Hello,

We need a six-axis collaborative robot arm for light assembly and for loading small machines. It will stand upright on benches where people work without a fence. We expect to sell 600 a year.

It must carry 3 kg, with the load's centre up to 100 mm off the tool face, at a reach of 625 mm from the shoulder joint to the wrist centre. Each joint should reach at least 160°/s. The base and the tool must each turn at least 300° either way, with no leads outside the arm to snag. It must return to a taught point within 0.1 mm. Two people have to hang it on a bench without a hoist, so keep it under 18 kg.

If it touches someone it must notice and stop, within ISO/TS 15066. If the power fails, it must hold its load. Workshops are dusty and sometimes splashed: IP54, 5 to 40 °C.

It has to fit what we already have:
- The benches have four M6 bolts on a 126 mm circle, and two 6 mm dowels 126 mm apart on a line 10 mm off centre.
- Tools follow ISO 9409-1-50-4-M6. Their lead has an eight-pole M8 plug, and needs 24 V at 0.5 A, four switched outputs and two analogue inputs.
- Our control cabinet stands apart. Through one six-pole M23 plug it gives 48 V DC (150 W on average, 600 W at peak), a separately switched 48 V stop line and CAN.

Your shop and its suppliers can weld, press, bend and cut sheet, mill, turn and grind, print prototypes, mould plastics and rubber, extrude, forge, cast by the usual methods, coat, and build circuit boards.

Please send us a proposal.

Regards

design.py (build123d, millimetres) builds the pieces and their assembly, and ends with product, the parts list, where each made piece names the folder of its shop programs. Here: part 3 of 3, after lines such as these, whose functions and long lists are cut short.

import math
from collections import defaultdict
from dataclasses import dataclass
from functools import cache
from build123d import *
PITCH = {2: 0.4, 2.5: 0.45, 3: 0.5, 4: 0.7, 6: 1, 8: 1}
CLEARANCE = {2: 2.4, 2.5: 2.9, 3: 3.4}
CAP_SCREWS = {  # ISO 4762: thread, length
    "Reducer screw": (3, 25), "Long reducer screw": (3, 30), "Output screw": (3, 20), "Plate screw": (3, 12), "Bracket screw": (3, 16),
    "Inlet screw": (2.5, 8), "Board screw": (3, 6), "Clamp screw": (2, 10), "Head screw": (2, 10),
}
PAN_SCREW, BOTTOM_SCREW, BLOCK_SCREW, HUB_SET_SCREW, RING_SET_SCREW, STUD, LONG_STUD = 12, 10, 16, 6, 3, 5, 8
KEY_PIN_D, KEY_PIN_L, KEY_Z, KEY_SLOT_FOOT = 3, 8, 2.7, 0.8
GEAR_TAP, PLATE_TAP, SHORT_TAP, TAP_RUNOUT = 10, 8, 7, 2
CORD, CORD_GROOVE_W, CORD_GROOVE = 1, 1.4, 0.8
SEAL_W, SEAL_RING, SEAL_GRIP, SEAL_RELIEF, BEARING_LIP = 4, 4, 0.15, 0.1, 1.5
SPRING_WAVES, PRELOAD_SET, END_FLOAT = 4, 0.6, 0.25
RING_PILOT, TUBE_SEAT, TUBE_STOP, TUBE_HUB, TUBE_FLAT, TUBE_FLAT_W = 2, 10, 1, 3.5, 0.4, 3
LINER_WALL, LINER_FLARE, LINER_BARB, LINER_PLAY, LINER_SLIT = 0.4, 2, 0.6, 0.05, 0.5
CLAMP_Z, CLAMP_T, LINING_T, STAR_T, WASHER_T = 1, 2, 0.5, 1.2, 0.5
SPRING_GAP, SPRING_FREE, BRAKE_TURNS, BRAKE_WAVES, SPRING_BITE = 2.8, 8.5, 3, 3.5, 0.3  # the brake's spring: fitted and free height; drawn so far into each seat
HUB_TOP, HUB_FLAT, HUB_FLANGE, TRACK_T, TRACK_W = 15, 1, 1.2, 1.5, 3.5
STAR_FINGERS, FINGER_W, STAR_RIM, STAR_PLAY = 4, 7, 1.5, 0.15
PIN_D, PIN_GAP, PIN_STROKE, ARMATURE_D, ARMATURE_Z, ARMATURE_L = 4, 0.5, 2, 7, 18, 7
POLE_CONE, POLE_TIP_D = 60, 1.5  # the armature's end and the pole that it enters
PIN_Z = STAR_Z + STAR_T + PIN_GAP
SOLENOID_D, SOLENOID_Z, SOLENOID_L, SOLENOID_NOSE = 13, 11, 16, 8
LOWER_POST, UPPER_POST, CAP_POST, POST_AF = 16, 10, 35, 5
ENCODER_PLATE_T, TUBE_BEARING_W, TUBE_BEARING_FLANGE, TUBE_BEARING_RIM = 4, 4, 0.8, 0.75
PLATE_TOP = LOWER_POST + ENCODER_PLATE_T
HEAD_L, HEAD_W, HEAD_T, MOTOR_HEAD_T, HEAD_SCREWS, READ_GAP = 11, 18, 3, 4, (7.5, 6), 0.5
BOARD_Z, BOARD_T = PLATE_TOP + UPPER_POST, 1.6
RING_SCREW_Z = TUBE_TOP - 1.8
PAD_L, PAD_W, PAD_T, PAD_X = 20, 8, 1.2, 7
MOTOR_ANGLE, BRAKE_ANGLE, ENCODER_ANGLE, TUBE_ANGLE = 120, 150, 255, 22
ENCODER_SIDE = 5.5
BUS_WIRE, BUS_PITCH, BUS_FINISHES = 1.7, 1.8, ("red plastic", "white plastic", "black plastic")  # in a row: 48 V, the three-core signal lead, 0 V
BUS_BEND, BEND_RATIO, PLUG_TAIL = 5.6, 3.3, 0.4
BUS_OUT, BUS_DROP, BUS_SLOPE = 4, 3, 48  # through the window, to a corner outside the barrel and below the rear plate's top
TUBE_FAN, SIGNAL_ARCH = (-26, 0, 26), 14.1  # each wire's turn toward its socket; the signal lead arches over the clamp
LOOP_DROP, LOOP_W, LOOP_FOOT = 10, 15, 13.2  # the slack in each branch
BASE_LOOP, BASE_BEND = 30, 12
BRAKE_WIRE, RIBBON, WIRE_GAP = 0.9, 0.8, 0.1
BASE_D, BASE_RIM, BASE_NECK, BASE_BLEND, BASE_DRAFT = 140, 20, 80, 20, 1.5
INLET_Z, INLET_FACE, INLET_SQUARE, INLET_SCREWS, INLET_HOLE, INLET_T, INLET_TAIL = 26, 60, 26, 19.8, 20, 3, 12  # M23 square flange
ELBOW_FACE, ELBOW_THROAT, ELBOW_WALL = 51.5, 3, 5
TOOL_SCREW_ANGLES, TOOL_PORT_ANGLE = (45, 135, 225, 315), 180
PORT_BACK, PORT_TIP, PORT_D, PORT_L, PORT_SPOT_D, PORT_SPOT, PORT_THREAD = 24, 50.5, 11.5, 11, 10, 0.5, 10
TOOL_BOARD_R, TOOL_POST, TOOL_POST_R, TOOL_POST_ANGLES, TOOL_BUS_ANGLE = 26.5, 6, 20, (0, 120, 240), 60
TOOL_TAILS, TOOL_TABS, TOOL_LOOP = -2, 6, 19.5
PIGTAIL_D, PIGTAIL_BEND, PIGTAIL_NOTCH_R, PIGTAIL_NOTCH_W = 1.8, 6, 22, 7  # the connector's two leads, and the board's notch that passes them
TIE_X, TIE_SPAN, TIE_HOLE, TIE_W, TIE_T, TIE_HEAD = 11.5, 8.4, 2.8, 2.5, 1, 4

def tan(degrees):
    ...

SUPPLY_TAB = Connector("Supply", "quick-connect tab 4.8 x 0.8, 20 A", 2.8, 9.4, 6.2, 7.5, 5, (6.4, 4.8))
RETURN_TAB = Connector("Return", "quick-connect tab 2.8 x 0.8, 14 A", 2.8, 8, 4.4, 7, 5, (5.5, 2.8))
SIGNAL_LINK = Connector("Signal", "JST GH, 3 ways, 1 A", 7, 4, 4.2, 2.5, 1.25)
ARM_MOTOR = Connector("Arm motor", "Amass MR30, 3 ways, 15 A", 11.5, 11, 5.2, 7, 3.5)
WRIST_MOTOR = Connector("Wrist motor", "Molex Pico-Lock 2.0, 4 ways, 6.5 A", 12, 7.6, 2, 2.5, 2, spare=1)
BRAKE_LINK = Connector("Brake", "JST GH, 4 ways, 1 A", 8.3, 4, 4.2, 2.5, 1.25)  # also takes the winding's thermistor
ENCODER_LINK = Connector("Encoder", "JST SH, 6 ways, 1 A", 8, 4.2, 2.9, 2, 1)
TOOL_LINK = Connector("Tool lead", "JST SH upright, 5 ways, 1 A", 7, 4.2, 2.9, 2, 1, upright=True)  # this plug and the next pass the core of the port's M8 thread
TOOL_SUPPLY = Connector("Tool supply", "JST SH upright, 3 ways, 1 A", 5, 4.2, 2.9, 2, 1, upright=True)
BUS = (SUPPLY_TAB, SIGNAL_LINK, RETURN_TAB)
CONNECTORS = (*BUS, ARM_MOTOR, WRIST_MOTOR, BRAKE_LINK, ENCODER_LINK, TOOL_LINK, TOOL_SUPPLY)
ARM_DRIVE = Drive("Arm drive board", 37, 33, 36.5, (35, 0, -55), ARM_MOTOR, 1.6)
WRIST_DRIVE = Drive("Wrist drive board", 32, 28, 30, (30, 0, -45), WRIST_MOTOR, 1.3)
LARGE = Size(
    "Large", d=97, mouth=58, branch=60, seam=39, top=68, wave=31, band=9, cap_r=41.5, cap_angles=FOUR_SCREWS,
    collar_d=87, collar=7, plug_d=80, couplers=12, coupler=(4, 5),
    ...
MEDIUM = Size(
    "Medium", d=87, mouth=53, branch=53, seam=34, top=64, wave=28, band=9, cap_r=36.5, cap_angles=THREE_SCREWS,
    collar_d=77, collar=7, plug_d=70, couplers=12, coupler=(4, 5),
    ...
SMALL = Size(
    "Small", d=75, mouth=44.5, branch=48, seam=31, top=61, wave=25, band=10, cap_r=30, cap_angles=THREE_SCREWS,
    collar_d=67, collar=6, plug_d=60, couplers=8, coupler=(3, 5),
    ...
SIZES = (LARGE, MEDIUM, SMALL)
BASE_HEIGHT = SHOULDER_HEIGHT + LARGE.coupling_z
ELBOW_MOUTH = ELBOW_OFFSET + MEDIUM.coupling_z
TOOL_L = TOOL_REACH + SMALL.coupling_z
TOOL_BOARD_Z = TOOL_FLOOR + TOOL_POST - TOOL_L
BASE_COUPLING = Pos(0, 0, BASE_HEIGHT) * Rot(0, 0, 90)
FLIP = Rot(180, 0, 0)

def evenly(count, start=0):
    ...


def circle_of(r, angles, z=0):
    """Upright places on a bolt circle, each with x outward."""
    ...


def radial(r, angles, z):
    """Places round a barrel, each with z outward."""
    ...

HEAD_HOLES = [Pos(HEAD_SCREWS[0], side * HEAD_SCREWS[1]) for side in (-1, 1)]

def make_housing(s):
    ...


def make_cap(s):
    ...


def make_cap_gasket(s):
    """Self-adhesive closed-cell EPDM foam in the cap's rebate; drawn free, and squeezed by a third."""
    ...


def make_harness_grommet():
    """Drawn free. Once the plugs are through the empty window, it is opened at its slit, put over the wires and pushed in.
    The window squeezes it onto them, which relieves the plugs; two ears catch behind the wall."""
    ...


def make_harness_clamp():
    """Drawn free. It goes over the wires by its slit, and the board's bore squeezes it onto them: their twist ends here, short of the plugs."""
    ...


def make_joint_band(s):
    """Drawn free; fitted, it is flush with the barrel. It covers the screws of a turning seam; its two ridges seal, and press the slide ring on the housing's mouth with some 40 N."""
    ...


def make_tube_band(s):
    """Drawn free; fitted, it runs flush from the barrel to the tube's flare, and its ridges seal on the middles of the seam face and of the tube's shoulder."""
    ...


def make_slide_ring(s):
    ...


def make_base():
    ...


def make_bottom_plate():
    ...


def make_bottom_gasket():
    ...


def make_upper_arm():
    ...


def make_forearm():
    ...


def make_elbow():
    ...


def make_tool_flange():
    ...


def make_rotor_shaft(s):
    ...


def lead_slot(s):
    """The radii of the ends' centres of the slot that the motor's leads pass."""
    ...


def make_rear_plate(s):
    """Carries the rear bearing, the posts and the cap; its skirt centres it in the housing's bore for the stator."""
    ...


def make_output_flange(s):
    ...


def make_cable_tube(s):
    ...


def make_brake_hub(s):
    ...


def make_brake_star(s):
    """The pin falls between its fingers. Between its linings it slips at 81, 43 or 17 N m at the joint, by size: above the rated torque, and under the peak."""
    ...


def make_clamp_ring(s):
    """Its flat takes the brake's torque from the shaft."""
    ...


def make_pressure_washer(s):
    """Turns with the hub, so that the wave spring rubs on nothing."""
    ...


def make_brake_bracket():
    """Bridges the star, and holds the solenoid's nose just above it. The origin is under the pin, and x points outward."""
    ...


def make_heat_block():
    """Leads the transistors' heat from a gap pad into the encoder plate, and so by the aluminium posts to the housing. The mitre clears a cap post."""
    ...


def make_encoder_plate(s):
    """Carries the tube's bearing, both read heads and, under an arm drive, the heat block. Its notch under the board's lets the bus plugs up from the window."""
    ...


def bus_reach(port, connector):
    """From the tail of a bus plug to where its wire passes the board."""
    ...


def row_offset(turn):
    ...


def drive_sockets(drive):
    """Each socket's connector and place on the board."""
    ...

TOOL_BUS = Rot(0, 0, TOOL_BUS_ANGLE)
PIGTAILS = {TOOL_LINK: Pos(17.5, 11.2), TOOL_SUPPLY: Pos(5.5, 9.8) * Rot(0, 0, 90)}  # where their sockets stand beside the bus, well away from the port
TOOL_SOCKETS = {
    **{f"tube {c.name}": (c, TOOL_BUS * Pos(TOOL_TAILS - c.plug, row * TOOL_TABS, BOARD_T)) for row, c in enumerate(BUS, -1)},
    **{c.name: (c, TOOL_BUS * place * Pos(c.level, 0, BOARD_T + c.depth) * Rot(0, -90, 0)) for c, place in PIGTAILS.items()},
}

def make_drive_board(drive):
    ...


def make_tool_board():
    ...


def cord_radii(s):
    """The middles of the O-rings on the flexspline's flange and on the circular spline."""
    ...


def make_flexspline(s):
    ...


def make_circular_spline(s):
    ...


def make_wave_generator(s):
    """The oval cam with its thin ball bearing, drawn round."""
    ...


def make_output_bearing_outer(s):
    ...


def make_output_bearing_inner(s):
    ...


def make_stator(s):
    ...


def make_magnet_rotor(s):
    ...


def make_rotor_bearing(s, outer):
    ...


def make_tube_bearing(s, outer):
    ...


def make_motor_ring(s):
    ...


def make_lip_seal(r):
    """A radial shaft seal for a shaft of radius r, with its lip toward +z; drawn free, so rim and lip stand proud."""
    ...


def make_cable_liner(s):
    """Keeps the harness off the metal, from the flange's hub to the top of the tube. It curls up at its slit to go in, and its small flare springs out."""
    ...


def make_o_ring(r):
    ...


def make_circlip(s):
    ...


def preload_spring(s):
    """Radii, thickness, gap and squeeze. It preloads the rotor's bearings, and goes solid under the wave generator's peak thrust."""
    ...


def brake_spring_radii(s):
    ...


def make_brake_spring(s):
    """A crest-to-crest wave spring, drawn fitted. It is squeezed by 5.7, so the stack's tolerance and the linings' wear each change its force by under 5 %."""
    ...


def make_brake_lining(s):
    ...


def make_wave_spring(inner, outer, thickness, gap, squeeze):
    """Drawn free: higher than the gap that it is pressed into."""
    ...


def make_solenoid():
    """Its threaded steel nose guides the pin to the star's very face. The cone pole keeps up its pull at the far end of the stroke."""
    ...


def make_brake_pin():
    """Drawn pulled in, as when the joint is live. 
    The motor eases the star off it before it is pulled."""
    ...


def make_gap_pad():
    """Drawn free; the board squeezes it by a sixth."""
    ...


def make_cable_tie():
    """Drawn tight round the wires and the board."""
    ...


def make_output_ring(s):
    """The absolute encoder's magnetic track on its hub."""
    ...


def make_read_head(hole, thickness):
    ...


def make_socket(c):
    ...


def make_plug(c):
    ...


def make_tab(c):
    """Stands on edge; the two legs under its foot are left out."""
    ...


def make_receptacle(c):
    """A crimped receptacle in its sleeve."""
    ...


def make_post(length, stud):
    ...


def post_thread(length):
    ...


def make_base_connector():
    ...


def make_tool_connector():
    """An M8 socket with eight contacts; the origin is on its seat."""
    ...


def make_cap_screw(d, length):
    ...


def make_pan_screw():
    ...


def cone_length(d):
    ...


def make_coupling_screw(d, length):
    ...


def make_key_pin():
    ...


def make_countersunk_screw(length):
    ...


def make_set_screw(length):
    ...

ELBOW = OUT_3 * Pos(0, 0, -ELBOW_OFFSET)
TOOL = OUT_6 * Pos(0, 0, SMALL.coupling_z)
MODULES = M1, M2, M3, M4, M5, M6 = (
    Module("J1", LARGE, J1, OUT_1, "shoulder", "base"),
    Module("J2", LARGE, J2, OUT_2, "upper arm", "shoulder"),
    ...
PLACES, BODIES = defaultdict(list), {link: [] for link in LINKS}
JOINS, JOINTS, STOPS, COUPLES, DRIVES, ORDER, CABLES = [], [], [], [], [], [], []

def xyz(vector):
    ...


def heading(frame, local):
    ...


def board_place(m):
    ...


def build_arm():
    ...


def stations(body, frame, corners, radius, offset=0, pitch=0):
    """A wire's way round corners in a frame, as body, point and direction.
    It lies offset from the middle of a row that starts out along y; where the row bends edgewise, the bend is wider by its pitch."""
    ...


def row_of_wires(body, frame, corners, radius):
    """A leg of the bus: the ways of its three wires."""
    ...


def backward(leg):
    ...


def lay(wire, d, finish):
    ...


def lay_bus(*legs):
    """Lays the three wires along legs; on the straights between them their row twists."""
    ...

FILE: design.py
def fan_leg(m, port):
    """From the three plugs of a port down through the board."""
    leg = []
    for connector, place in (drive_sockets(m.size.drive)[f"{port} {c.name}"] for c in BUS):
        z, reach, level = connector.level, bus_reach(port, connector), PLUG_TAIL + BUS_BEND * tan(45 / 2)
        bend = [(level, 0, z), (reach, 0, z + reach - level)] if reach == SIGNAL_ARCH else [(reach, 0, z)]
        leg.append(stations(m.case_body, board_place(m) * place * Pos(connector.plug, 0), [(0, 0, z), *bend, (reach, 0, -2 * BUS_BEND)], BUS_BEND))
    return leg


def tube_leg(m):
    """Through the clamp, into the cable tube."""
    return fan_leg(m, "tube")


def branch_leg(m):
    """Down past the board's edge, through the grommet, round a loop of slack and out along the branch."""
    s = m.size
    rise, out, low = s.drive.lead_r, s.r + BUS_OUT, s.deck - BUS_DROP
    corners = [(rise, 0, s.deck + LOWER_POST), (rise, 0, low + (out - rise) * tan(BUS_SLOPE)), (out, 0, low), (out, 0, low - LOOP_DROP),
               (out, LOOP_W, low - LOOP_DROP), (out, LOOP_W, -LOOP_FOOT), (out, 0, -LOOP_FOOT), (out, 0, 0), (s.branch + s.band, 0, 0)]
    return [fan + stations(m.case_body, m.frame, corners, BUS_BEND, row_offset(turn), BUS_PITCH) for fan, turn in zip(fan_leg(m, "branch"), s.drive.branch_fan)]


def tool_leg():
    """Out of the last tube, round a loop of slack, under the tie and to the plugs."""
    at, lying, leg = TOOL * Pos(0, 0, TOOL_BOARD_Z) * TOOL_BUS, BOARD_T + BUS_WIRE / 2, []
    over, lead_in = lying + 2 * BUS_BEND, PLUG_TAIL + BUS_BEND * tan(45 / 2)
    for row, c in enumerate(BUS, -1):
        y, plug = row * BUS_PITCH, (row * TOOL_TABS, BOARD_T + c.level)
        corners = [(0, y, over + 2 * BUS_BEND), (0, y, over), (TOOL_LOOP, y, over), (TOOL_LOOP, y, lying),
                   (TIE_X - TIE_W / 2 - lead_in, y, lying), (TOOL_TAILS + lead_in, *plug), (TOOL_TAILS, *plug)]
        leg.append(stations("tool", at, corners, BUS_BEND))
    return leg


def plug_tail(connector, place):
    """Where a lead leaves its plug: along the socket's x, and above the board's underside."""
    return place.position.dot(heading(place, (1, 0, 0))) + connector.plug, BOARD_T + connector.level


def lay_module_leads(m):
    s, sockets = m.size, drive_sockets(m.size.drive)

    def rising(r, z, slope, rise, side=0):
        return [(r, side, z), (rise, side, z + (rise - r) * tan(slope))]

    def into_plug(name, rise, side=0):
        x, z = plug_tail(*sockets[name])
        return [(along, side, s.deck + BOARD_Z + z) for along in (rise, x)]

    def lead(angle, corners, d, *wires):
        for offset, finish in wires:
            lay(stations(m.case_body, m.frame * Rot(0, 0, angle), corners, BEND_RATIO * d, offset), d, finish)

    def from_winding(side):
        r, z = lead_slot(s)[0], s.stack_top + s.end_turns
        return [(r, side, z), *rising(r, z + 3, 40, math.sqrt(s.drive.lead_r**2 - side**2), side)]

    rise, apart, pitch = s.drive.lead_r, s.drive.motor_wire + WIRE_GAP, BRAKE_LINK.pitch
    lead(MOTOR_ANGLE, from_winding(0) + into_plug("motor", rise), s.drive.motor_wire, (-apart, "yellow plastic"), (0, "green plastic"), (apart, "blue plastic"))
    lead(BRAKE_ANGLE, rising(s.pin_r + SOLENOID_D / 2, s.deck + PLATE_TOP + 1, 40, rise) + into_plug("brake", rise), BRAKE_WIRE,
         (pitch / 2, "red plastic"), (3 * pitch / 2, "black plastic"))
    winding = [Vector(corner).rotate(Axis.Z, MOTOR_ANGLE - BRAKE_ANGLE) for corner in from_winding((3 * apart + RIBBON + WIRE_GAP) / 2)]
    across = [(winding[-1].X, winding[-1].Y, s.deck + LOWER_POST), (rise, -pitch, s.deck + PLATE_TOP + 5)]
    lead(BRAKE_ANGLE, winding + across + into_plug("brake", rise, -pitch), RIBBON, (0, "white plastic"))  # the thermistor's pair
    for name, z, side in (("motor encoder", LOWER_POST - MOTOR_HEAD_T / 2, -ENCODER_SIDE), ("output encoder", PLATE_TOP + HEAD_T / 2, ENCODER_SIDE)):
        edge = math.sqrt(rise**2 - side**2)
        lead(ENCODER_ANGLE, rising(s.head_r + HEAD_L, s.deck + z, 0, edge, side) + into_plug(name, edge, side), RIBBON, (0, "grey plastic"))


def lay_pigtail(connector, side):
    """From the tool connector's tail, in an arch of slack over the board, and down into its plug."""
    tail, level = SMALL.d / 2 - PORT_SPOT - PORT_THREAD, PORT_BACK - TOOL_L - TOOL_BOARD_Z
    rise, top = tail - PLUG_TAIL - PIGTAIL_BEND, level + 2 * PIGTAIL_BEND
    plug = (TOOL_SOCKETS[connector.name][1] * Pos(connector.plug, 0, connector.level)).position
    start = [Vector(r, side, z).rotate(Axis.Z, TOOL_PORT_ANGLE) for r, z in ((tail, level), (rise, level), (rise, top))]
    lay(stations("tool", TOOL * Pos(0, 0, TOOL_BOARD_Z), [*start, (plug.X, plug.Y, top), plug], PIGTAIL_BEND), PIGTAIL_D, "grey plastic")


def lay_cables():
    loop = [(INLET_FACE - INLET_TAIL, INLET_Z), (-BASE_LOOP, INLET_Z), (-BASE_LOOP, INLET_Z + BASE_LOOP), (0, INLET_Z + BASE_LOOP), (0, BASE_NECK)]
    inlet = row_of_wires("base", BASE_COUPLING * Pos(0, 0, -BASE_HEIGHT), [(x, 0, z) for x, z in loop], BASE_BEND)
    elbow = row_of_wires("forearm", ELBOW, [(0, 0, ELBOW_MOUTH), (0, 0, 0), (ELBOW_FACE, 0, 0)], 30)
    lay_bus(inlet, backward(tube_leg(M1)))
    lay_bus(branch_leg(M1), backward(tube_leg(M2)))
    lay_bus(branch_leg(M2), backward(branch_leg(M3)))
    lay_bus(tube_leg(M3), elbow, backward(branch_leg(M4)))
    lay_bus(tube_leg(M4), backward(branch_leg(M5)))
    lay_bus(tube_leg(M5), backward(branch_leg(M6)))
    lay_bus(tube_leg(M6), tool_leg())
    for m in MODULES:
        lay_module_leads(m)
    for side, connector in zip((-1, 1), PIGTAILS):
        lay_pigtail(connector, side * (PIGTAIL_D + WIRE_GAP) / 2)


# ---------------------------------------------------------------- Parts list

UNIT_GRAMS = {  # flexspline, circular spline, wave generator, outer race, inner race, stator, magnet rotor
    "Large": (70, 100, 100, 225, 315, 440, 175),
    "Medium": (55, 60, 60, 175, 220, 260, 70),
    "Small": (45, 40, 40, 135, 150, 115, 30),
}
CAST_ALLOY = "aluminium A356"  # the foundry heat treats it to T6, which no step names
WHITE_PAINT, WHITE_PLASTIC, BAND_GREY = "#f1f2f4 paint", "#f1f2f4 plastic", "#a6abb1 plastic"


def made(name, material, finish, **more):
    return {name: {"folder": name.lower().replace(" ", "_"), "material": material, "finish": finish, **more}}


def bought(name, what, material=None, finish=None, grams=None, **more):
    told = {"material": material, "finish": finish, "grams": grams}
    return {name: {"bought": what, **{key: value for key, value in told.items() if value}, **more}}


def thread(male, d, place, length):
    return {"male": male, "d": d, "pitch": PITCH[d], "from": xyz(place.position), "to": xyz((place * Pos(0, 0, -length)).position)}


def post(name, length, stud, aluminium=False):
    material, finish, density = ("aluminium 6061-T6", "aluminium", 2.7) if aluminium else ("free-cutting steel 11SMnPb30", "zinc steel", 7.85)
    return bought(name, f"hexagon standoff M3 x {length}, male-female, stud {stud} long", material, finish, round((0.018 * length + 0.04) * density, 1),
                  threads=[thread(True, 3, Pos(), stud), thread(False, 3, Pos(0, 0, length), post_thread(length))])


def module_pieces(s):
    n, steel = s.name, "bearing steel 100Cr6"
    hat, ring, cam, outer, inner, stator, magnets = UNIT_GRAMS[n]
    reducer = f"strain wave reducer, size {s.gear}, 100:1, high-torque hollow hat type with crossed roller bearing"
    motor = f"frameless brushless motor kit {s.stator_d} x {s.stack}, 48 V, {s.motor_torque} N m, {s.motor_peak} N m peak, 3200 rpm, with a thermistor"
    small_bearing = f"flanged ball bearing {s.tube_bearing} ZZ, {s.tube_d} x {s.tube_bearing_d} x {TUBE_BEARING_W}"
    taps = [thread(False, 3, p * FLIP, GEAR_TAP) for p in circle_of(s.ring_pcd / 2, evenly(s.ring_screws), s.output_z + s.ring_l)]
    rear_cord, front_cord = (f"ORING {2 * r - CORD:g}x{CORD}" for r in cord_radii(s))
    shaft_seal, nose_seal = (f"radial shaft seal NBR {2 * r:g} x {2 * (r + SEAL_RING):g} x {SEAL_W}" for r in (s.journal_d / 2, s.nose_r))
    (a, b, t, gap, squeeze), (bore, rim) = preload_spring(s), brake_spring_radii(s)
    preload = f"wave spring washer {2 * a:g} x {2 * b:g} x {t}, {SPRING_WAVES} waves, {gap + squeeze:g} high"
    friction = (f"crest-to-crest wave spring {2 * bore:g} x {2 * rim:g} x {s.brake_t}, {BRAKE_TURNS} turns of {BRAKE_WAVES} waves, "
                f"{SPRING_FREE} high, {s.brake_newtons} N within 10 % at {SPRING_GAP}")
    return {
        **made(f"{n} housing", CAST_ALLOY, WHITE_PAINT),
        **made(f"{n} cap", "PC-ABS", WHITE_PLASTIC),
        **made(f"{n} cap gasket", "foam", "black rubber"),
        **made(f"{n} joint band", "silicone", BAND_GREY),
        **made(f"{n} tube band", "silicone", BAND_GREY),
        **made(f"{n} slide ring", "acetal (POM)", BAND_GREY),
        **made(f"{n} rotor shaft", "alloy steel 42CrMo4", "steel"),
        **made(f"{n} rear plate", "aluminium 6061-T6", "aluminium"),
        **made(f"{n} output flange", "aluminium 7075-T6", "aluminium"),
        **made(f"{n} cable tube", "stainless steel 304", "stainless steel"),
        **made(f"{n} brake hub", "aluminium 6061-T6", "aluminium"),
        **made(f"{n} brake star", "spring steel", "blackened steel"),
        **made(f"{n} clamp ring", "stainless steel 304", "stainless steel"),
        **made(f"{n} pressure washer", "stainless spring steel 301", "stainless steel"),
        **made(f"{n} encoder plate", "aluminium 5052-H32", "aluminium"),
        **bought(f"{n} flexspline", reducer, "alloy steel 42CrMo4", "steel", hat),
        **bought(f"{n} circular spline", reducer, "alloy steel 42CrMo4", "blackened steel", ring),
        **bought(f"{n} wave generator", reducer, steel, "steel", cam),
        **bought(f"{n} output bearing outer", reducer, steel, "steel", outer),
        **bought(f"{n} output bearing inner", reducer, steel, "steel", inner, threads=taps),
        **bought(f"{n} stator", motor, "electrical steel M270-35A", "copper", stator),
        **bought(f"{n} magnet rotor", motor, "mild steel S235", "nickel", magnets),
        **bought(f"{n} rotor bearing inner", f"BEARING {s.bearing}"),
        **bought(f"{n} rotor bearing outer", f"BEARING {s.bearing}"),
        **bought(f"{n} tube bearing inner", small_bearing, steel, "steel", 1),
        **bought(f"{n} tube bearing outer", small_bearing, steel, "steel", 2),
        **bought(f"{n} shaft seal", shaft_seal, "rubber NBR", "black rubber", 2),
        **bought(f"{n} nose seal", nose_seal, "rubber NBR", "black rubber", 2),
        **bought(f"{n} cable liner", f"PTFE split sleeve {s.tube_bore} x {LINER_WALL}, ends flared", "PTFE", "white plastic", flexible=True),
        **bought(f"{n} rear O-ring", rear_cord),
        **bought(f"{n} front O-ring", front_cord),
        **bought(f"{n} circlip", f"circlip DIN 471, {2 * s.seat_r:g} x {s.clip[1]}", "spring steel", "blackened steel", 1, flexible=True),
        **bought(f"{n} preload spring", preload, "spring steel", "blackened steel", round(1.5 * s.preload_t, 1), flexible=True),
        **bought(f"{n} brake spring", friction, "spring steel", "blackened steel", round(2.6 * BRAKE_TURNS * s.brake_t, 1), flexible=True),
        **bought(f"{n} brake lining", f"dry friction washer {2 * (s.boss_r + STAR_PLAY):g} x {2 * s.track_r} x {LINING_T}, friction 0.35", "phenolic laminate", "brown plastic", 0.4),
        **bought(f"{n} motor encoder ring", f"absolute magnetic ring {2 * s.boss_r:g} x {2 * s.track_r} x {TRACK_T}", "stainless steel 430", "dark grey plastic", 4),
        **bought(f"{n} output encoder ring", f"absolute magnetic ring {2 * s.track_r} on a hub, bore {s.tube_d}", "stainless steel 430", "dark grey plastic", 14,
                 threads=[thread(False, 2.5, radial(s.tube_d / 2 + TUBE_HUB, [180], RING_SCREW_Z)[0], TUBE_HUB)]),
    }


def all_pieces():
    solenoid = (f"tubular brake solenoid 24 V 1.5 W, M{SOLENOID_NOSE} nose, hardened pin, stroke {PIN_STROKE}, return spring 0.8 N, "
                f"{POLE_CONE} degree cone pole, pulls 1.2 N when hot at twice its voltage")
    pieces = {
        **made("Base", CAST_ALLOY, WHITE_PAINT),
        **made("Bottom plate", "aluminium 5052-H32", "aluminium"),
        **made("Bottom gasket", "rubber NBR", "black rubber"),
        **made("Harness grommet", "rubber NBR", "black rubber"),
        **made("Harness clamp", "rubber NBR", "black rubber"),
        **made("Brake bracket", "aluminium 7075-T6", "aluminium"),
        **made("Heat block", "aluminium 6063-T6", "aluminium"),
        **made("Upper arm", "aluminium 6061-T6", WHITE_PAINT),
        **made("Elbow", CAST_ALLOY, WHITE_PAINT),
        **made("Forearm", "aluminium 6061-T6", WHITE_PAINT),
        **made("Tool flange", "aluminium 6061-T6", "#b9bdc3 anodised aluminium"),
        **made(ARM_DRIVE.name, "FR4", "green plastic"),
        **made(WRIST_DRIVE.name, "FR4", "green plastic"),
        **made("Tool board", "FR4", "green plastic"),
        **bought("Brake solenoid", solenoid, "mild steel S235", "zinc steel", 13, threads=[thread(True, SOLENOID_NOSE, Pos(0, 0, SOLENOID_Z), SOLENOID_Z - PIN_Z)]),
        **bought("Brake pin", solenoid, "hardened shaft steel", "steel", 3),
        **bought("Gap pad", f"thermal gap pad {PAD_L} x {PAD_W} x {PAD_T}, 3 W/m K, tacky on one side", "silicone", "light blue plastic", 0.6),
        **bought("Cable tie", f"cable tie {TIE_W} x 100", "PA6", "black plastic", 0.2, flexible=True),
        **bought("Key pin", f"ISO2338 {KEY_PIN_D}x{KEY_PIN_L}"),
        **bought("Motor read head", "absolute magnetic encoder read head 3.3 V, 16 bit, SPI", "PA6-GF30", "black plastic", 2,
                 threads=[thread(False, 2, hole * Pos(0, 0, MOTOR_HEAD_T), MOTOR_HEAD_T) for hole in HEAD_HOLES]),
        **bought("Output read head", "absolute magnetic encoder read head 3.3 V, 19 bit, SPI, with a non-volatile turn counter", "PA6-GF30", "black plastic", 2),
        **bought("Base connector", "M23 flange connector, 6 pins, 48 V 20 A, IP67, with its seal and potted leads", "brass C360", "nickel", 45),
        **bought("Tool connector", "M8 panel connector, 8 contacts, 24 V 2 A, IP67, with potted pigtails of five and three cores", "brass C360", "nickel", 9, threads=[thread(True, 8, Pos(), PORT_THREAD)]),
        **post("Lower post", LOWER_POST, STUD, aluminium=True),
        **post("Upper post", UPPER_POST, LONG_STUD),
        **post("Cap post", CAP_POST, STUD),
        **post("Tool post", TOOL_POST, STUD),
    }
    for name, (d, length) in CAP_SCREWS.items():
        pieces |= bought(name, f"ISO4762 M{d}x{length}")
    for name in ("Cap screw", "Alignment screw"):
        pieces |= bought(name, f"ISO7045 M3x{PAN_SCREW}", finish="stainless steel")
    for name, (d, length) in (("Arm coupling screw", LARGE.coupler), ("Wrist coupling screw", SMALL.coupler)):
        pieces |= bought(name, f"cone point set screw ISO 4027 M{d} x {length}, 45H", "alloy steel 42CrMo4", "zinc steel", round(d * d * length / 300, 2),
                         threads=[thread(True, d, Pos(), length - cone_length(d))])
    pieces |= bought("Bottom screw", f"ISO10642 M3x{BOTTOM_SCREW}") | bought("Block screw", f"ISO10642 M3x{BLOCK_SCREW}")
    pieces |= bought("Hub set screw", f"ISO4026 M2.5x{HUB_SET_SCREW}") | bought("Ring set screw", f"ISO4026 M2.5x{RING_SET_SCREW}")
    for c in CONNECTORS:
        if c.blade:
            pieces |= bought(f"{c.name} socket", f"right-angle board terminal, {c.series}", "brass C260", "nickel")
            pieces |= bought(f"{c.name} plug", f"sleeved locking receptacle for a {c.series}", "PA6 V0", "#e8e2d0 plastic")
        else:
            pieces |= bought(f"{c.name} socket", f"board socket, {c.series}", "PA6-GF30 V0", "black plastic")
            pieces |= bought(f"{c.name} plug", f"keyed plug, {c.series}", "PA6-GF30 V0", "#e8e2d0 plastic")
    for s in SIZES:
        pieces |= module_pieces(s)
    return pieces


def copies(piece, shape):
    return [place * shape for place in PLACES[piece]]


if __name__ == "__main__":
    build_arm()
    lay_cables()
    assembly = Compound(children=[
        *copies("Base", make_base()),  # Base
        *copies("Bottom plate", make_bottom_plate()),  # Bottom plate
        *copies("Bottom gasket", make_bottom_gasket()),  # Bottom gasket
        *copies("Harness grommet", make_harness_grommet()),  # Harness grommet
        *copies("Harness clamp", make_harness_clamp()),  # Harness clamp
        *copies("Brake bracket", make_brake_bracket()),  # Brake bracket
        *copies("Heat block", make_heat_block()),  # Heat block
        *copies("Upper arm", make_upper_arm()),  # Upper arm
        *copies("Elbow", make_elbow()),  # Elbow
        *copies("Forearm", make_forearm()),  # Forearm
        *copies("Tool flange", make_tool_flange()),  # Tool flange
        *copies("Arm drive board", make_drive_board(ARM_DRIVE)),  # Arm drive board
        *copies("Wrist drive board", make_drive_board(WRIST_DRIVE)),  # Wrist drive board
        *copies("Tool board", make_tool_board()),  # Tool board
        *copies("Large housing", make_housing(LARGE)),  # Large housing
        *copies("Large cap", make_cap(LARGE)),  # Large cap
        *copies("Large cap gasket", make_cap_gasket(LARGE)),  # Large cap gasket
        *copies("Large joint band", make_joint_band(LARGE)),  # Large joint band
        *copies("Large tube band", make_tube_band(LARGE)),  # Large tube band
        *copies("Large slide ring", make_slide_ring(LARGE)),  # Large slide ring
        *copies("Large rotor shaft", make_rotor_shaft(LARGE)),  # Large rotor shaft
        *copies("Large rear plate", make_rear_plate(LARGE)),  # Large rear plate
        *copies("Large output flange", make_output_flange(LARGE)),  # Large output flange
        *copies("Large cable tube", make_cable_tube(LARGE)),  # Large cable tube
        *copies("Large brake hub", make_brake_hub(LARGE)),  # Large brake hub
        *copies("Large brake star", make_brake_star(LARGE)),  # Large brake star
        *copies("Large clamp ring", make_clamp_ring(LARGE)),  # Large clamp ring
        *copies("Large pressure washer", make_pressure_washer(LARGE)),  # Large pressure washer
        *copies("Large encoder plate", make_encoder_plate(LARGE)),  # Large encoder plate
        *copies("Large flexspline", make_flexspline(LARGE)),  # Large flexspline
        *copies("Large circular spline", make_circular_spline(LARGE)),  # Large circular spline
        *copies("Large wave generator", make_wave_generator(LARGE)),  # Large wave generator
        *copies("Large output bearing outer", make_output_bearing_outer(LARGE)),  # Large output bearing outer
        *copies("Large output bearing inner", make_output_bearing_inner(LARGE)),  # Large output bearing inner
        *copies("Large stator", make_stator(LARGE)),  # Large stator
        *copies("Large magnet rotor", make_magnet_rotor(LARGE)),  # Large magnet rotor
        *copies("Large circlip", make_circlip(LARGE)),  # Large circlip
        *copies("Large rotor bearing inner", make_rotor_bearing(LARGE, outer=False)),  # Large rotor bearing inner
        *copies("Large rotor bearing outer", make_rotor_bearing(LARGE, outer=True)),  # Large rotor bearing outer
        *copies("Large tube bearing inner", make_tube_bearing(LARGE, outer=False)),  # Large tube bearing inner
        *copies("Large tube bearing outer", make_tube_bearing(LARGE, outer=True)),  # Large tube bearing outer
        *copies("Large shaft seal", make_lip_seal(LARGE.journal_d / 2)),  # Large shaft seal
        *copies("Large nose seal", make_lip_seal(LARGE.nose_r)),  # Large nose seal
        *copies("Large cable liner", make_cable_liner(LARGE)),  # Large cable liner
        *copies("Large rear O-ring", make_o_ring(cord_radii(LARGE)[0])),  # Large rear O-ring
        *copies("Large front O-ring", make_o_ring(cord_radii(LARGE)[1])),  # Large front O-ring
        *copies("Large preload spring", make_wave_spring(*preload_spring(LARGE))),  # Large preload spring
        *copies("Large brake spring", make_brake_spring(LARGE)),  # Large brake spring
        *copies("Large brake lining", make_brake_lining(LARGE)),  # Large brake lining
        *copies("Large motor encoder ring", make_motor_ring(LARGE)),  # Large motor encoder ring
        *copies("Large output encoder ring", make_output_ring(LARGE)),  # Large output encoder ring
        *copies("Medium housing", make_housing(MEDIUM)),  # Medium housing

        *copies("Medium cap", make_cap(MEDIUM)),  # Medium cap
        *copies("Medium cap gasket", make_cap_gasket(MEDIUM)),  # Medium cap gasket
        *copies("Medium joint band", make_joint_band(MEDIUM)),  # Medium joint band
        *copies("Medium tube band", make_tube_band(MEDIUM)),  # Medium tube band
        *copies("Medium slide ring", make_slide_ring(MEDIUM)),  # Medium slide ring
        *copies("Medium rotor shaft", make_rotor_shaft(MEDIUM)),  # Medium rotor shaft
        *copies("Medium rear plate", make_rear_plate(MEDIUM)),  # Medium rear plate
        *copies("Medium output flange", make_output_flange(MEDIUM)),  # Medium output flange
        *copies("Medium cable tube", make_cable_tube(MEDIUM)),  # Medium cable tube
        *copies("Medium brake hub", make_brake_hub(MEDIUM)),  # Medium brake hub
        *copies("Medium brake star", make_brake_star(MEDIUM)),  # Medium brake star
        *copies("Medium clamp ring", make_clamp_ring(MEDIUM)),  # Medium clamp ring
        *copies("Medium pressure washer", make_pressure_washer(MEDIUM)),  # Medium pressure washer
        *copies("Medium encoder plate", make_encoder_plate(MEDIUM)),  # Medium encoder plate
        *copies("Medium flexspline", make_flexspline(MEDIUM)),  # Medium flexspline
        *copies("Medium circular spline", make_circular_spline(MEDIUM)),  # Medium circular spline
        *copies("Medium wave generator", make_wave_generator(MEDIUM)),  # Medium wave generator
        *copies("Medium output bearing outer", make_output_bearing_outer(MEDIUM)),  # Medium output bearing outer
        *copies("Medium output bearing inner", make_output_bearing_inner(MEDIUM)),  # Medium output bearing inner
        *copies("Medium stator", make_stator(MEDIUM)),  # Medium stator
        *copies("Medium magnet rotor", make_magnet_rotor(MEDIUM)),  # Medium magnet rotor
        *copies("Medium circlip", make_circlip(MEDIUM)),  # Medium circlip
        *copies("Medium rotor bearing inner", make_rotor_bearing(MEDIUM, outer=False)),  # Medium rotor bearing inner
        *copies("Medium rotor bearing outer", make_rotor_bearing(MEDIUM, outer=True)),  # Medium rotor bearing outer
        *copies("Medium tube bearing inner", make_tube_bearing(MEDIUM, outer=False)),  # Medium tube bearing inner
        *copies("Medium tube bearing outer", make_tube_bearing(MEDIUM, outer=True)),  # Medium tube bearing outer
        *copies("Medium shaft seal", make_lip_seal(MEDIUM.journal_d / 2)),  # Medium shaft seal
        *copies("Medium nose seal", make_lip_seal(MEDIUM.nose_r)),  # Medium nose seal
        *copies("Medium cable liner", make_cable_liner(MEDIUM)),  # Medium cable liner
        *copies("Medium rear O-ring", make_o_ring(cord_radii(MEDIUM)[0])),  # Medium rear O-ring
        *copies("Medium front O-ring", make_o_ring(cord_radii(MEDIUM)[1])),  # Medium front O-ring
        *copies("Medium preload spring", make_wave_spring(*preload_spring(MEDIUM))),  # Medium preload spring
        *copies("Medium brake spring", make_brake_spring(MEDIUM)),  # Medium brake spring
        *copies("Medium brake lining", make_brake_lining(MEDIUM)),  # Medium brake lining
        *copies("Medium motor encoder ring", make_motor_ring(MEDIUM)),  # Medium motor encoder ring
        *copies("Medium output encoder ring", make_output_ring(MEDIUM)),  # Medium output encoder ring
        *copies("Small housing", make_housing(SMALL)),  # Small housing
        *copies("Small cap", make_cap(SMALL)),  # Small cap
        *copies("Small cap gasket", make_cap_gasket(SMALL)),  # Small cap gasket
        *copies("Small joint band", make_joint_band(SMALL)),  # Small joint band
        *copies("Small tube band", make_tube_band(SMALL)),  # Small tube band
        *copies("Small slide ring", make_slide_ring(SMALL)),  # Small slide ring
        *copies("Small rotor shaft", make_rotor_shaft(SMALL)),  # Small rotor shaft
        *copies("Small rear plate", make_rear_plate(SMALL)),  # Small rear plate
        *copies("Small output flange", make_output_flange(SMALL)),  # Small output flange
        *copies("Small cable tube", make_cable_tube(SMALL)),  # Small cable tube
        *copies("Small brake hub", make_brake_hub(SMALL)),  # Small brake hub
        *copies("Small brake star", make_brake_star(SMALL)),  # Small brake star
        *copies("Small clamp ring", make_clamp_ring(SMALL)),  # Small clamp ring
        *copies("Small pressure washer", make_pressure_washer(SMALL)),  # Small pressure washer
        *copies("Small encoder plate", make_encoder_plate(SMALL)),  # Small encoder plate
        *copies("Small flexspline", make_flexspline(SMALL)),  # Small flexspline
        *copies("Small circular spline", make_circular_spline(SMALL)),  # Small circular spline
        *copies("Small wave generator", make_wave_generator(SMALL)),  # Small wave generator
        *copies("Small output bearing outer", make_output_bearing_outer(SMALL)),  # Small output bearing outer
        *copies("Small output bearing inner", make_output_bearing_inner(SMALL)),  # Small output bearing inner
        *copies("Small stator", make_stator(SMALL)),  # Small stator
        *copies("Small magnet rotor", make_magnet_rotor(SMALL)),  # Small magnet rotor
        *copies("Small circlip", make_circlip(SMALL)),  # Small circlip
        *copies("Small rotor bearing inner", make_rotor_bearing(SMALL, outer=False)),  # Small rotor bearing inner
        *copies("Small rotor bearing outer", make_rotor_bearing(SMALL, outer=True)),  # Small rotor bearing outer
        *copies("Small tube bearing inner", make_tube_bearing(SMALL, outer=False)),  # Small tube bearing inner
        *copies("Small tube bearing outer", make_tube_bearing(SMALL, outer=True)),  # Small tube bearing outer
        *copies("Small shaft seal", make_lip_seal(SMALL.journal_d / 2)),  # Small shaft seal
        *copies("Small nose seal", make_lip_seal(SMALL.nose_r)),  # Small nose seal
        *copies("Small cable liner", make_cable_liner(SMALL)),  # Small cable liner
        *copies("Small rear O-ring", make_o_ring(cord_radii(SMALL)[0])),  # Small rear O-ring
        *copies("Small front O-ring", make_o_ring(cord_radii(SMALL)[1])),  # Small front O-ring
        *copies("Small preload spring", make_wave_spring(*preload_spring(SMALL))),  # Small preload spring
        *copies("Small brake spring", make_brake_spring(SMALL)),  # Small brake spring
        *copies("Small brake lining", make_brake_lining(SMALL)),  # Small brake lining
        *copies("Small motor encoder ring", make_motor_ring(SMALL)),  # Small motor encoder ring
        *copies("Small output encoder ring", make_output_ring(SMALL)),  # Small output encoder ring
        *copies("Brake solenoid", make_solenoid()),  # Brake solenoid
        *copies("Brake pin", make_brake_pin()),  # Brake pin
        *copies("Gap pad", make_gap_pad()),  # Gap pad
        *copies("Cable tie", make_cable_tie()),  # Cable tie
        *copies("Key pin", make_key_pin()),  # Key pin
        *copies("Motor read head", make_read_head(2, MOTOR_HEAD_T)),  # Motor read head
        *copies("Output read head", make_read_head(CLEARANCE[2], HEAD_T)),  # Output read head
        *copies("Base connector", make_base_connector()),  # Base connector
        *copies("Tool connector", make_tool_connector()),  # Tool connector
        *copies("Lower post", make_post(LOWER_POST, STUD)),  # Lower post
        *copies("Upper post", make_post(UPPER_POST, LONG_STUD)),  # Upper post
        *copies("Cap post", make_post(CAP_POST, STUD)),  # Cap post
        *copies("Tool post", make_post(TOOL_POST, STUD)),  # Tool post
        *copies("Supply socket", make_tab(SUPPLY_TAB)),  # Supply socket
        *copies("Supply plug", make_receptacle(SUPPLY_TAB)),  # Supply plug
        *copies("Return socket", make_tab(RETURN_TAB)),  # Return socket
        *copies("Return plug", make_receptacle(RETURN_TAB)),  # Return plug
        *copies("Signal socket", make_socket(SIGNAL_LINK)),  # Signal socket
        *copies("Signal plug", make_plug(SIGNAL_LINK)),  # Signal plug
        *copies("Arm motor socket", make_socket(ARM_MOTOR)),  # Arm motor socket
        *copies("Arm motor plug", make_plug(ARM_MOTOR)),  # Arm motor plug
        *copies("Wrist motor socket", make_socket(WRIST_MOTOR)),  # Wrist motor socket
        *copies("Wrist motor plug", make_plug(WRIST_MOTOR)),  # Wrist motor plug
        *copies("Brake socket", make_socket(BRAKE_LINK)),  # Brake socket
        *copies("Brake plug", make_plug(BRAKE_LINK)),  # Brake plug
        *copies("Encoder socket", make_socket(ENCODER_LINK)),  # Encoder socket
        *copies("Encoder plug", make_plug(ENCODER_LINK)),  # Encoder plug
        *copies("Tool lead socket", make_socket(TOOL_LINK)),  # Tool lead socket
        *copies("Tool lead plug", make_plug(TOOL_LINK)),  # Tool lead plug
        *copies("Tool supply socket", make_socket(TOOL_SUPPLY)),  # Tool supply socket
        *copies("Tool supply plug", make_plug(TOOL_SUPPLY)),  # Tool supply plug
        *copies("Reducer screw", make_cap_screw(*CAP_SCREWS["Reducer screw"])),  # Reducer screw
        *copies("Long reducer screw", make_cap_screw(*CAP_SCREWS["Long reducer screw"])),  # Long reducer screw
        *copies("Output screw", make_cap_screw(*CAP_SCREWS["Output screw"])),  # Output screw
        *copies("Plate screw", make_cap_screw(*CAP_SCREWS["Plate screw"])),  # Plate screw
        *copies("Cap screw", make_pan_screw()),  # Cap screw
        *copies("Alignment screw", make_pan_screw()),  # Alignment screw
        *copies("Inlet screw", make_cap_screw(*CAP_SCREWS["Inlet screw"])),  # Inlet screw
        *copies("Board screw", make_cap_screw(*CAP_SCREWS["Board screw"])),  # Board screw
        *copies("Clamp screw", make_cap_screw(*CAP_SCREWS["Clamp screw"])),  # Clamp screw
        *copies("Head screw", make_cap_screw(*CAP_SCREWS["Head screw"])),  # Head screw
        *copies("Bracket screw", make_cap_screw(*CAP_SCREWS["Bracket screw"])),  # Bracket screw
        *copies("Arm coupling screw", make_coupling_screw(*LARGE.coupler)),  # Arm coupling screw
        *copies("Wrist coupling screw", make_coupling_screw(*SMALL.coupler)),  # Wrist coupling screw
        *copies("Bottom screw", make_countersunk_screw(BOTTOM_SCREW)),  # Bottom screw
        *copies("Block screw", make_countersunk_screw(BLOCK_SCREW)),  # Block screw
        *copies("Hub set screw", make_set_screw(HUB_SET_SCREW)),  # Hub set screw
        *copies("Ring set screw", make_set_screw(RING_SET_SCREW)),  # Ring set screw
    ])

    product = {
        "name": "AUBO C3 six-axis collaborative robot arm",
        "yearly": 600,
        "pieces": all_pieces(),
        "bodies": BODIES,
        "joins": JOINS,
        "joints": JOINTS,
        "stops": STOPS,
        "couples": COUPLES,
        "drives": DRIVES,
        "tools": [{"on": "Tool flange-1", "at": xyz((TOOL * Pos(0, 0, -TOOL_L)).position), "payload_kg": 3}],
        # Rails: 48 V from the cabinet, 3 A on average; its 600 W supply limits the whole arm to 12.5 A, and the controller plans the moves within that.
        # It runs by the base connector and two wires (PTFE, AWG 18) from board to board, on tabs that each bear more than the cabinet's 12.5 A fuse.
        # Each board makes 3.3 V 0.2 A from it for logic and encoders. The base is earthed through the connector's shell, on a seat left bare.
        # Stop line: a second 48 V, fused at 1 A, in the signal lead (three cores, AWG 26) beside the CAN pair. It alone feeds the six solenoids
        # and each board's 12 V 10 mA for the gate drivers, whose converter lies behind a damping resistor; no motor can feed it.
        # Stop: on the two-channel button the drives ramp down, and after 0.5 s at most the cabinet's safety relay opens the stop line and the 48 V:
        # the gates go dead and all six pins fall, whatever the processors do. The braking chopper stays on the arm's side of that relay.
        # Motors: three half bridges on the joint's own board, by three phase wires; rated and peak 7.5 and 11 A at J1 and J2, 4 and 7 A at J3,
        # 2.1 and 4.8 A at J4 to J6 (AWG 22), where 0.46 N m x 101 x 0.66 gives the 30 N m. Each phase's shunt is read by a sense pair of its own.
        # Each winding's thermistor reaches the same board by a pair in the brake's plug.
        # Brakes: a low-side switch on the same board feeds the 24 V solenoid from the stop line, by two wires: the full 48 V for 0.1 s pulls it in, and half duty holds it.
        # Encoders: both read heads by six-way ribbons to the same board. Commands: the CAN pair, with a crystal at each node.
        # Tool: the tool board makes 12 or 24 V 0.8 A, has four protected outputs, and reaches the M8 connector by two pigtails (AWG 28):
        # three cores for the supply and one analogue input, five for the outputs and the other input.
        # Each finished lead is threaded one plug at a time; its slit grommet and clamp go on afterwards, and hold both ends of every length that twists.
        "cables": CABLES,
        "order": ORDER,
        "show": [
            {"move": {"J1": -50, "J2": 60, "J3": -15, "J4": 45, "J5": 45, "J6": -90}, "seconds": 1},
            {"move": {"J1": -50, "J2": 75, "J3": 5, "J4": 80, "J5": 45, "J6": -90}, "seconds": 0.6},
            {"move": {"J1": 10, "J2": 30, "J3": -45, "J4": 0, "J5": -30, "J6": 90}, "seconds": 1.2},
            {"move": {"J1": 80, "J2": 75, "J3": 5, "J4": 80, "J5": 45, "J6": 270}, "seconds": 1.4},
            {"move": {"J1": 0, "J2": 0, "J3": 0, "J4": 0, "J5": 0, "J6": 0}, "seconds": 1.8},
        ],
        "stands": False,
        "mounted": ["Base-1"],
        "spec": {"grams": 16000, "volts": 48, "watts": 150, "ip": 54, "mates": [["Base-1", "PCD 126"], ["Tool flange-1", "PCD 50"]]},
    }
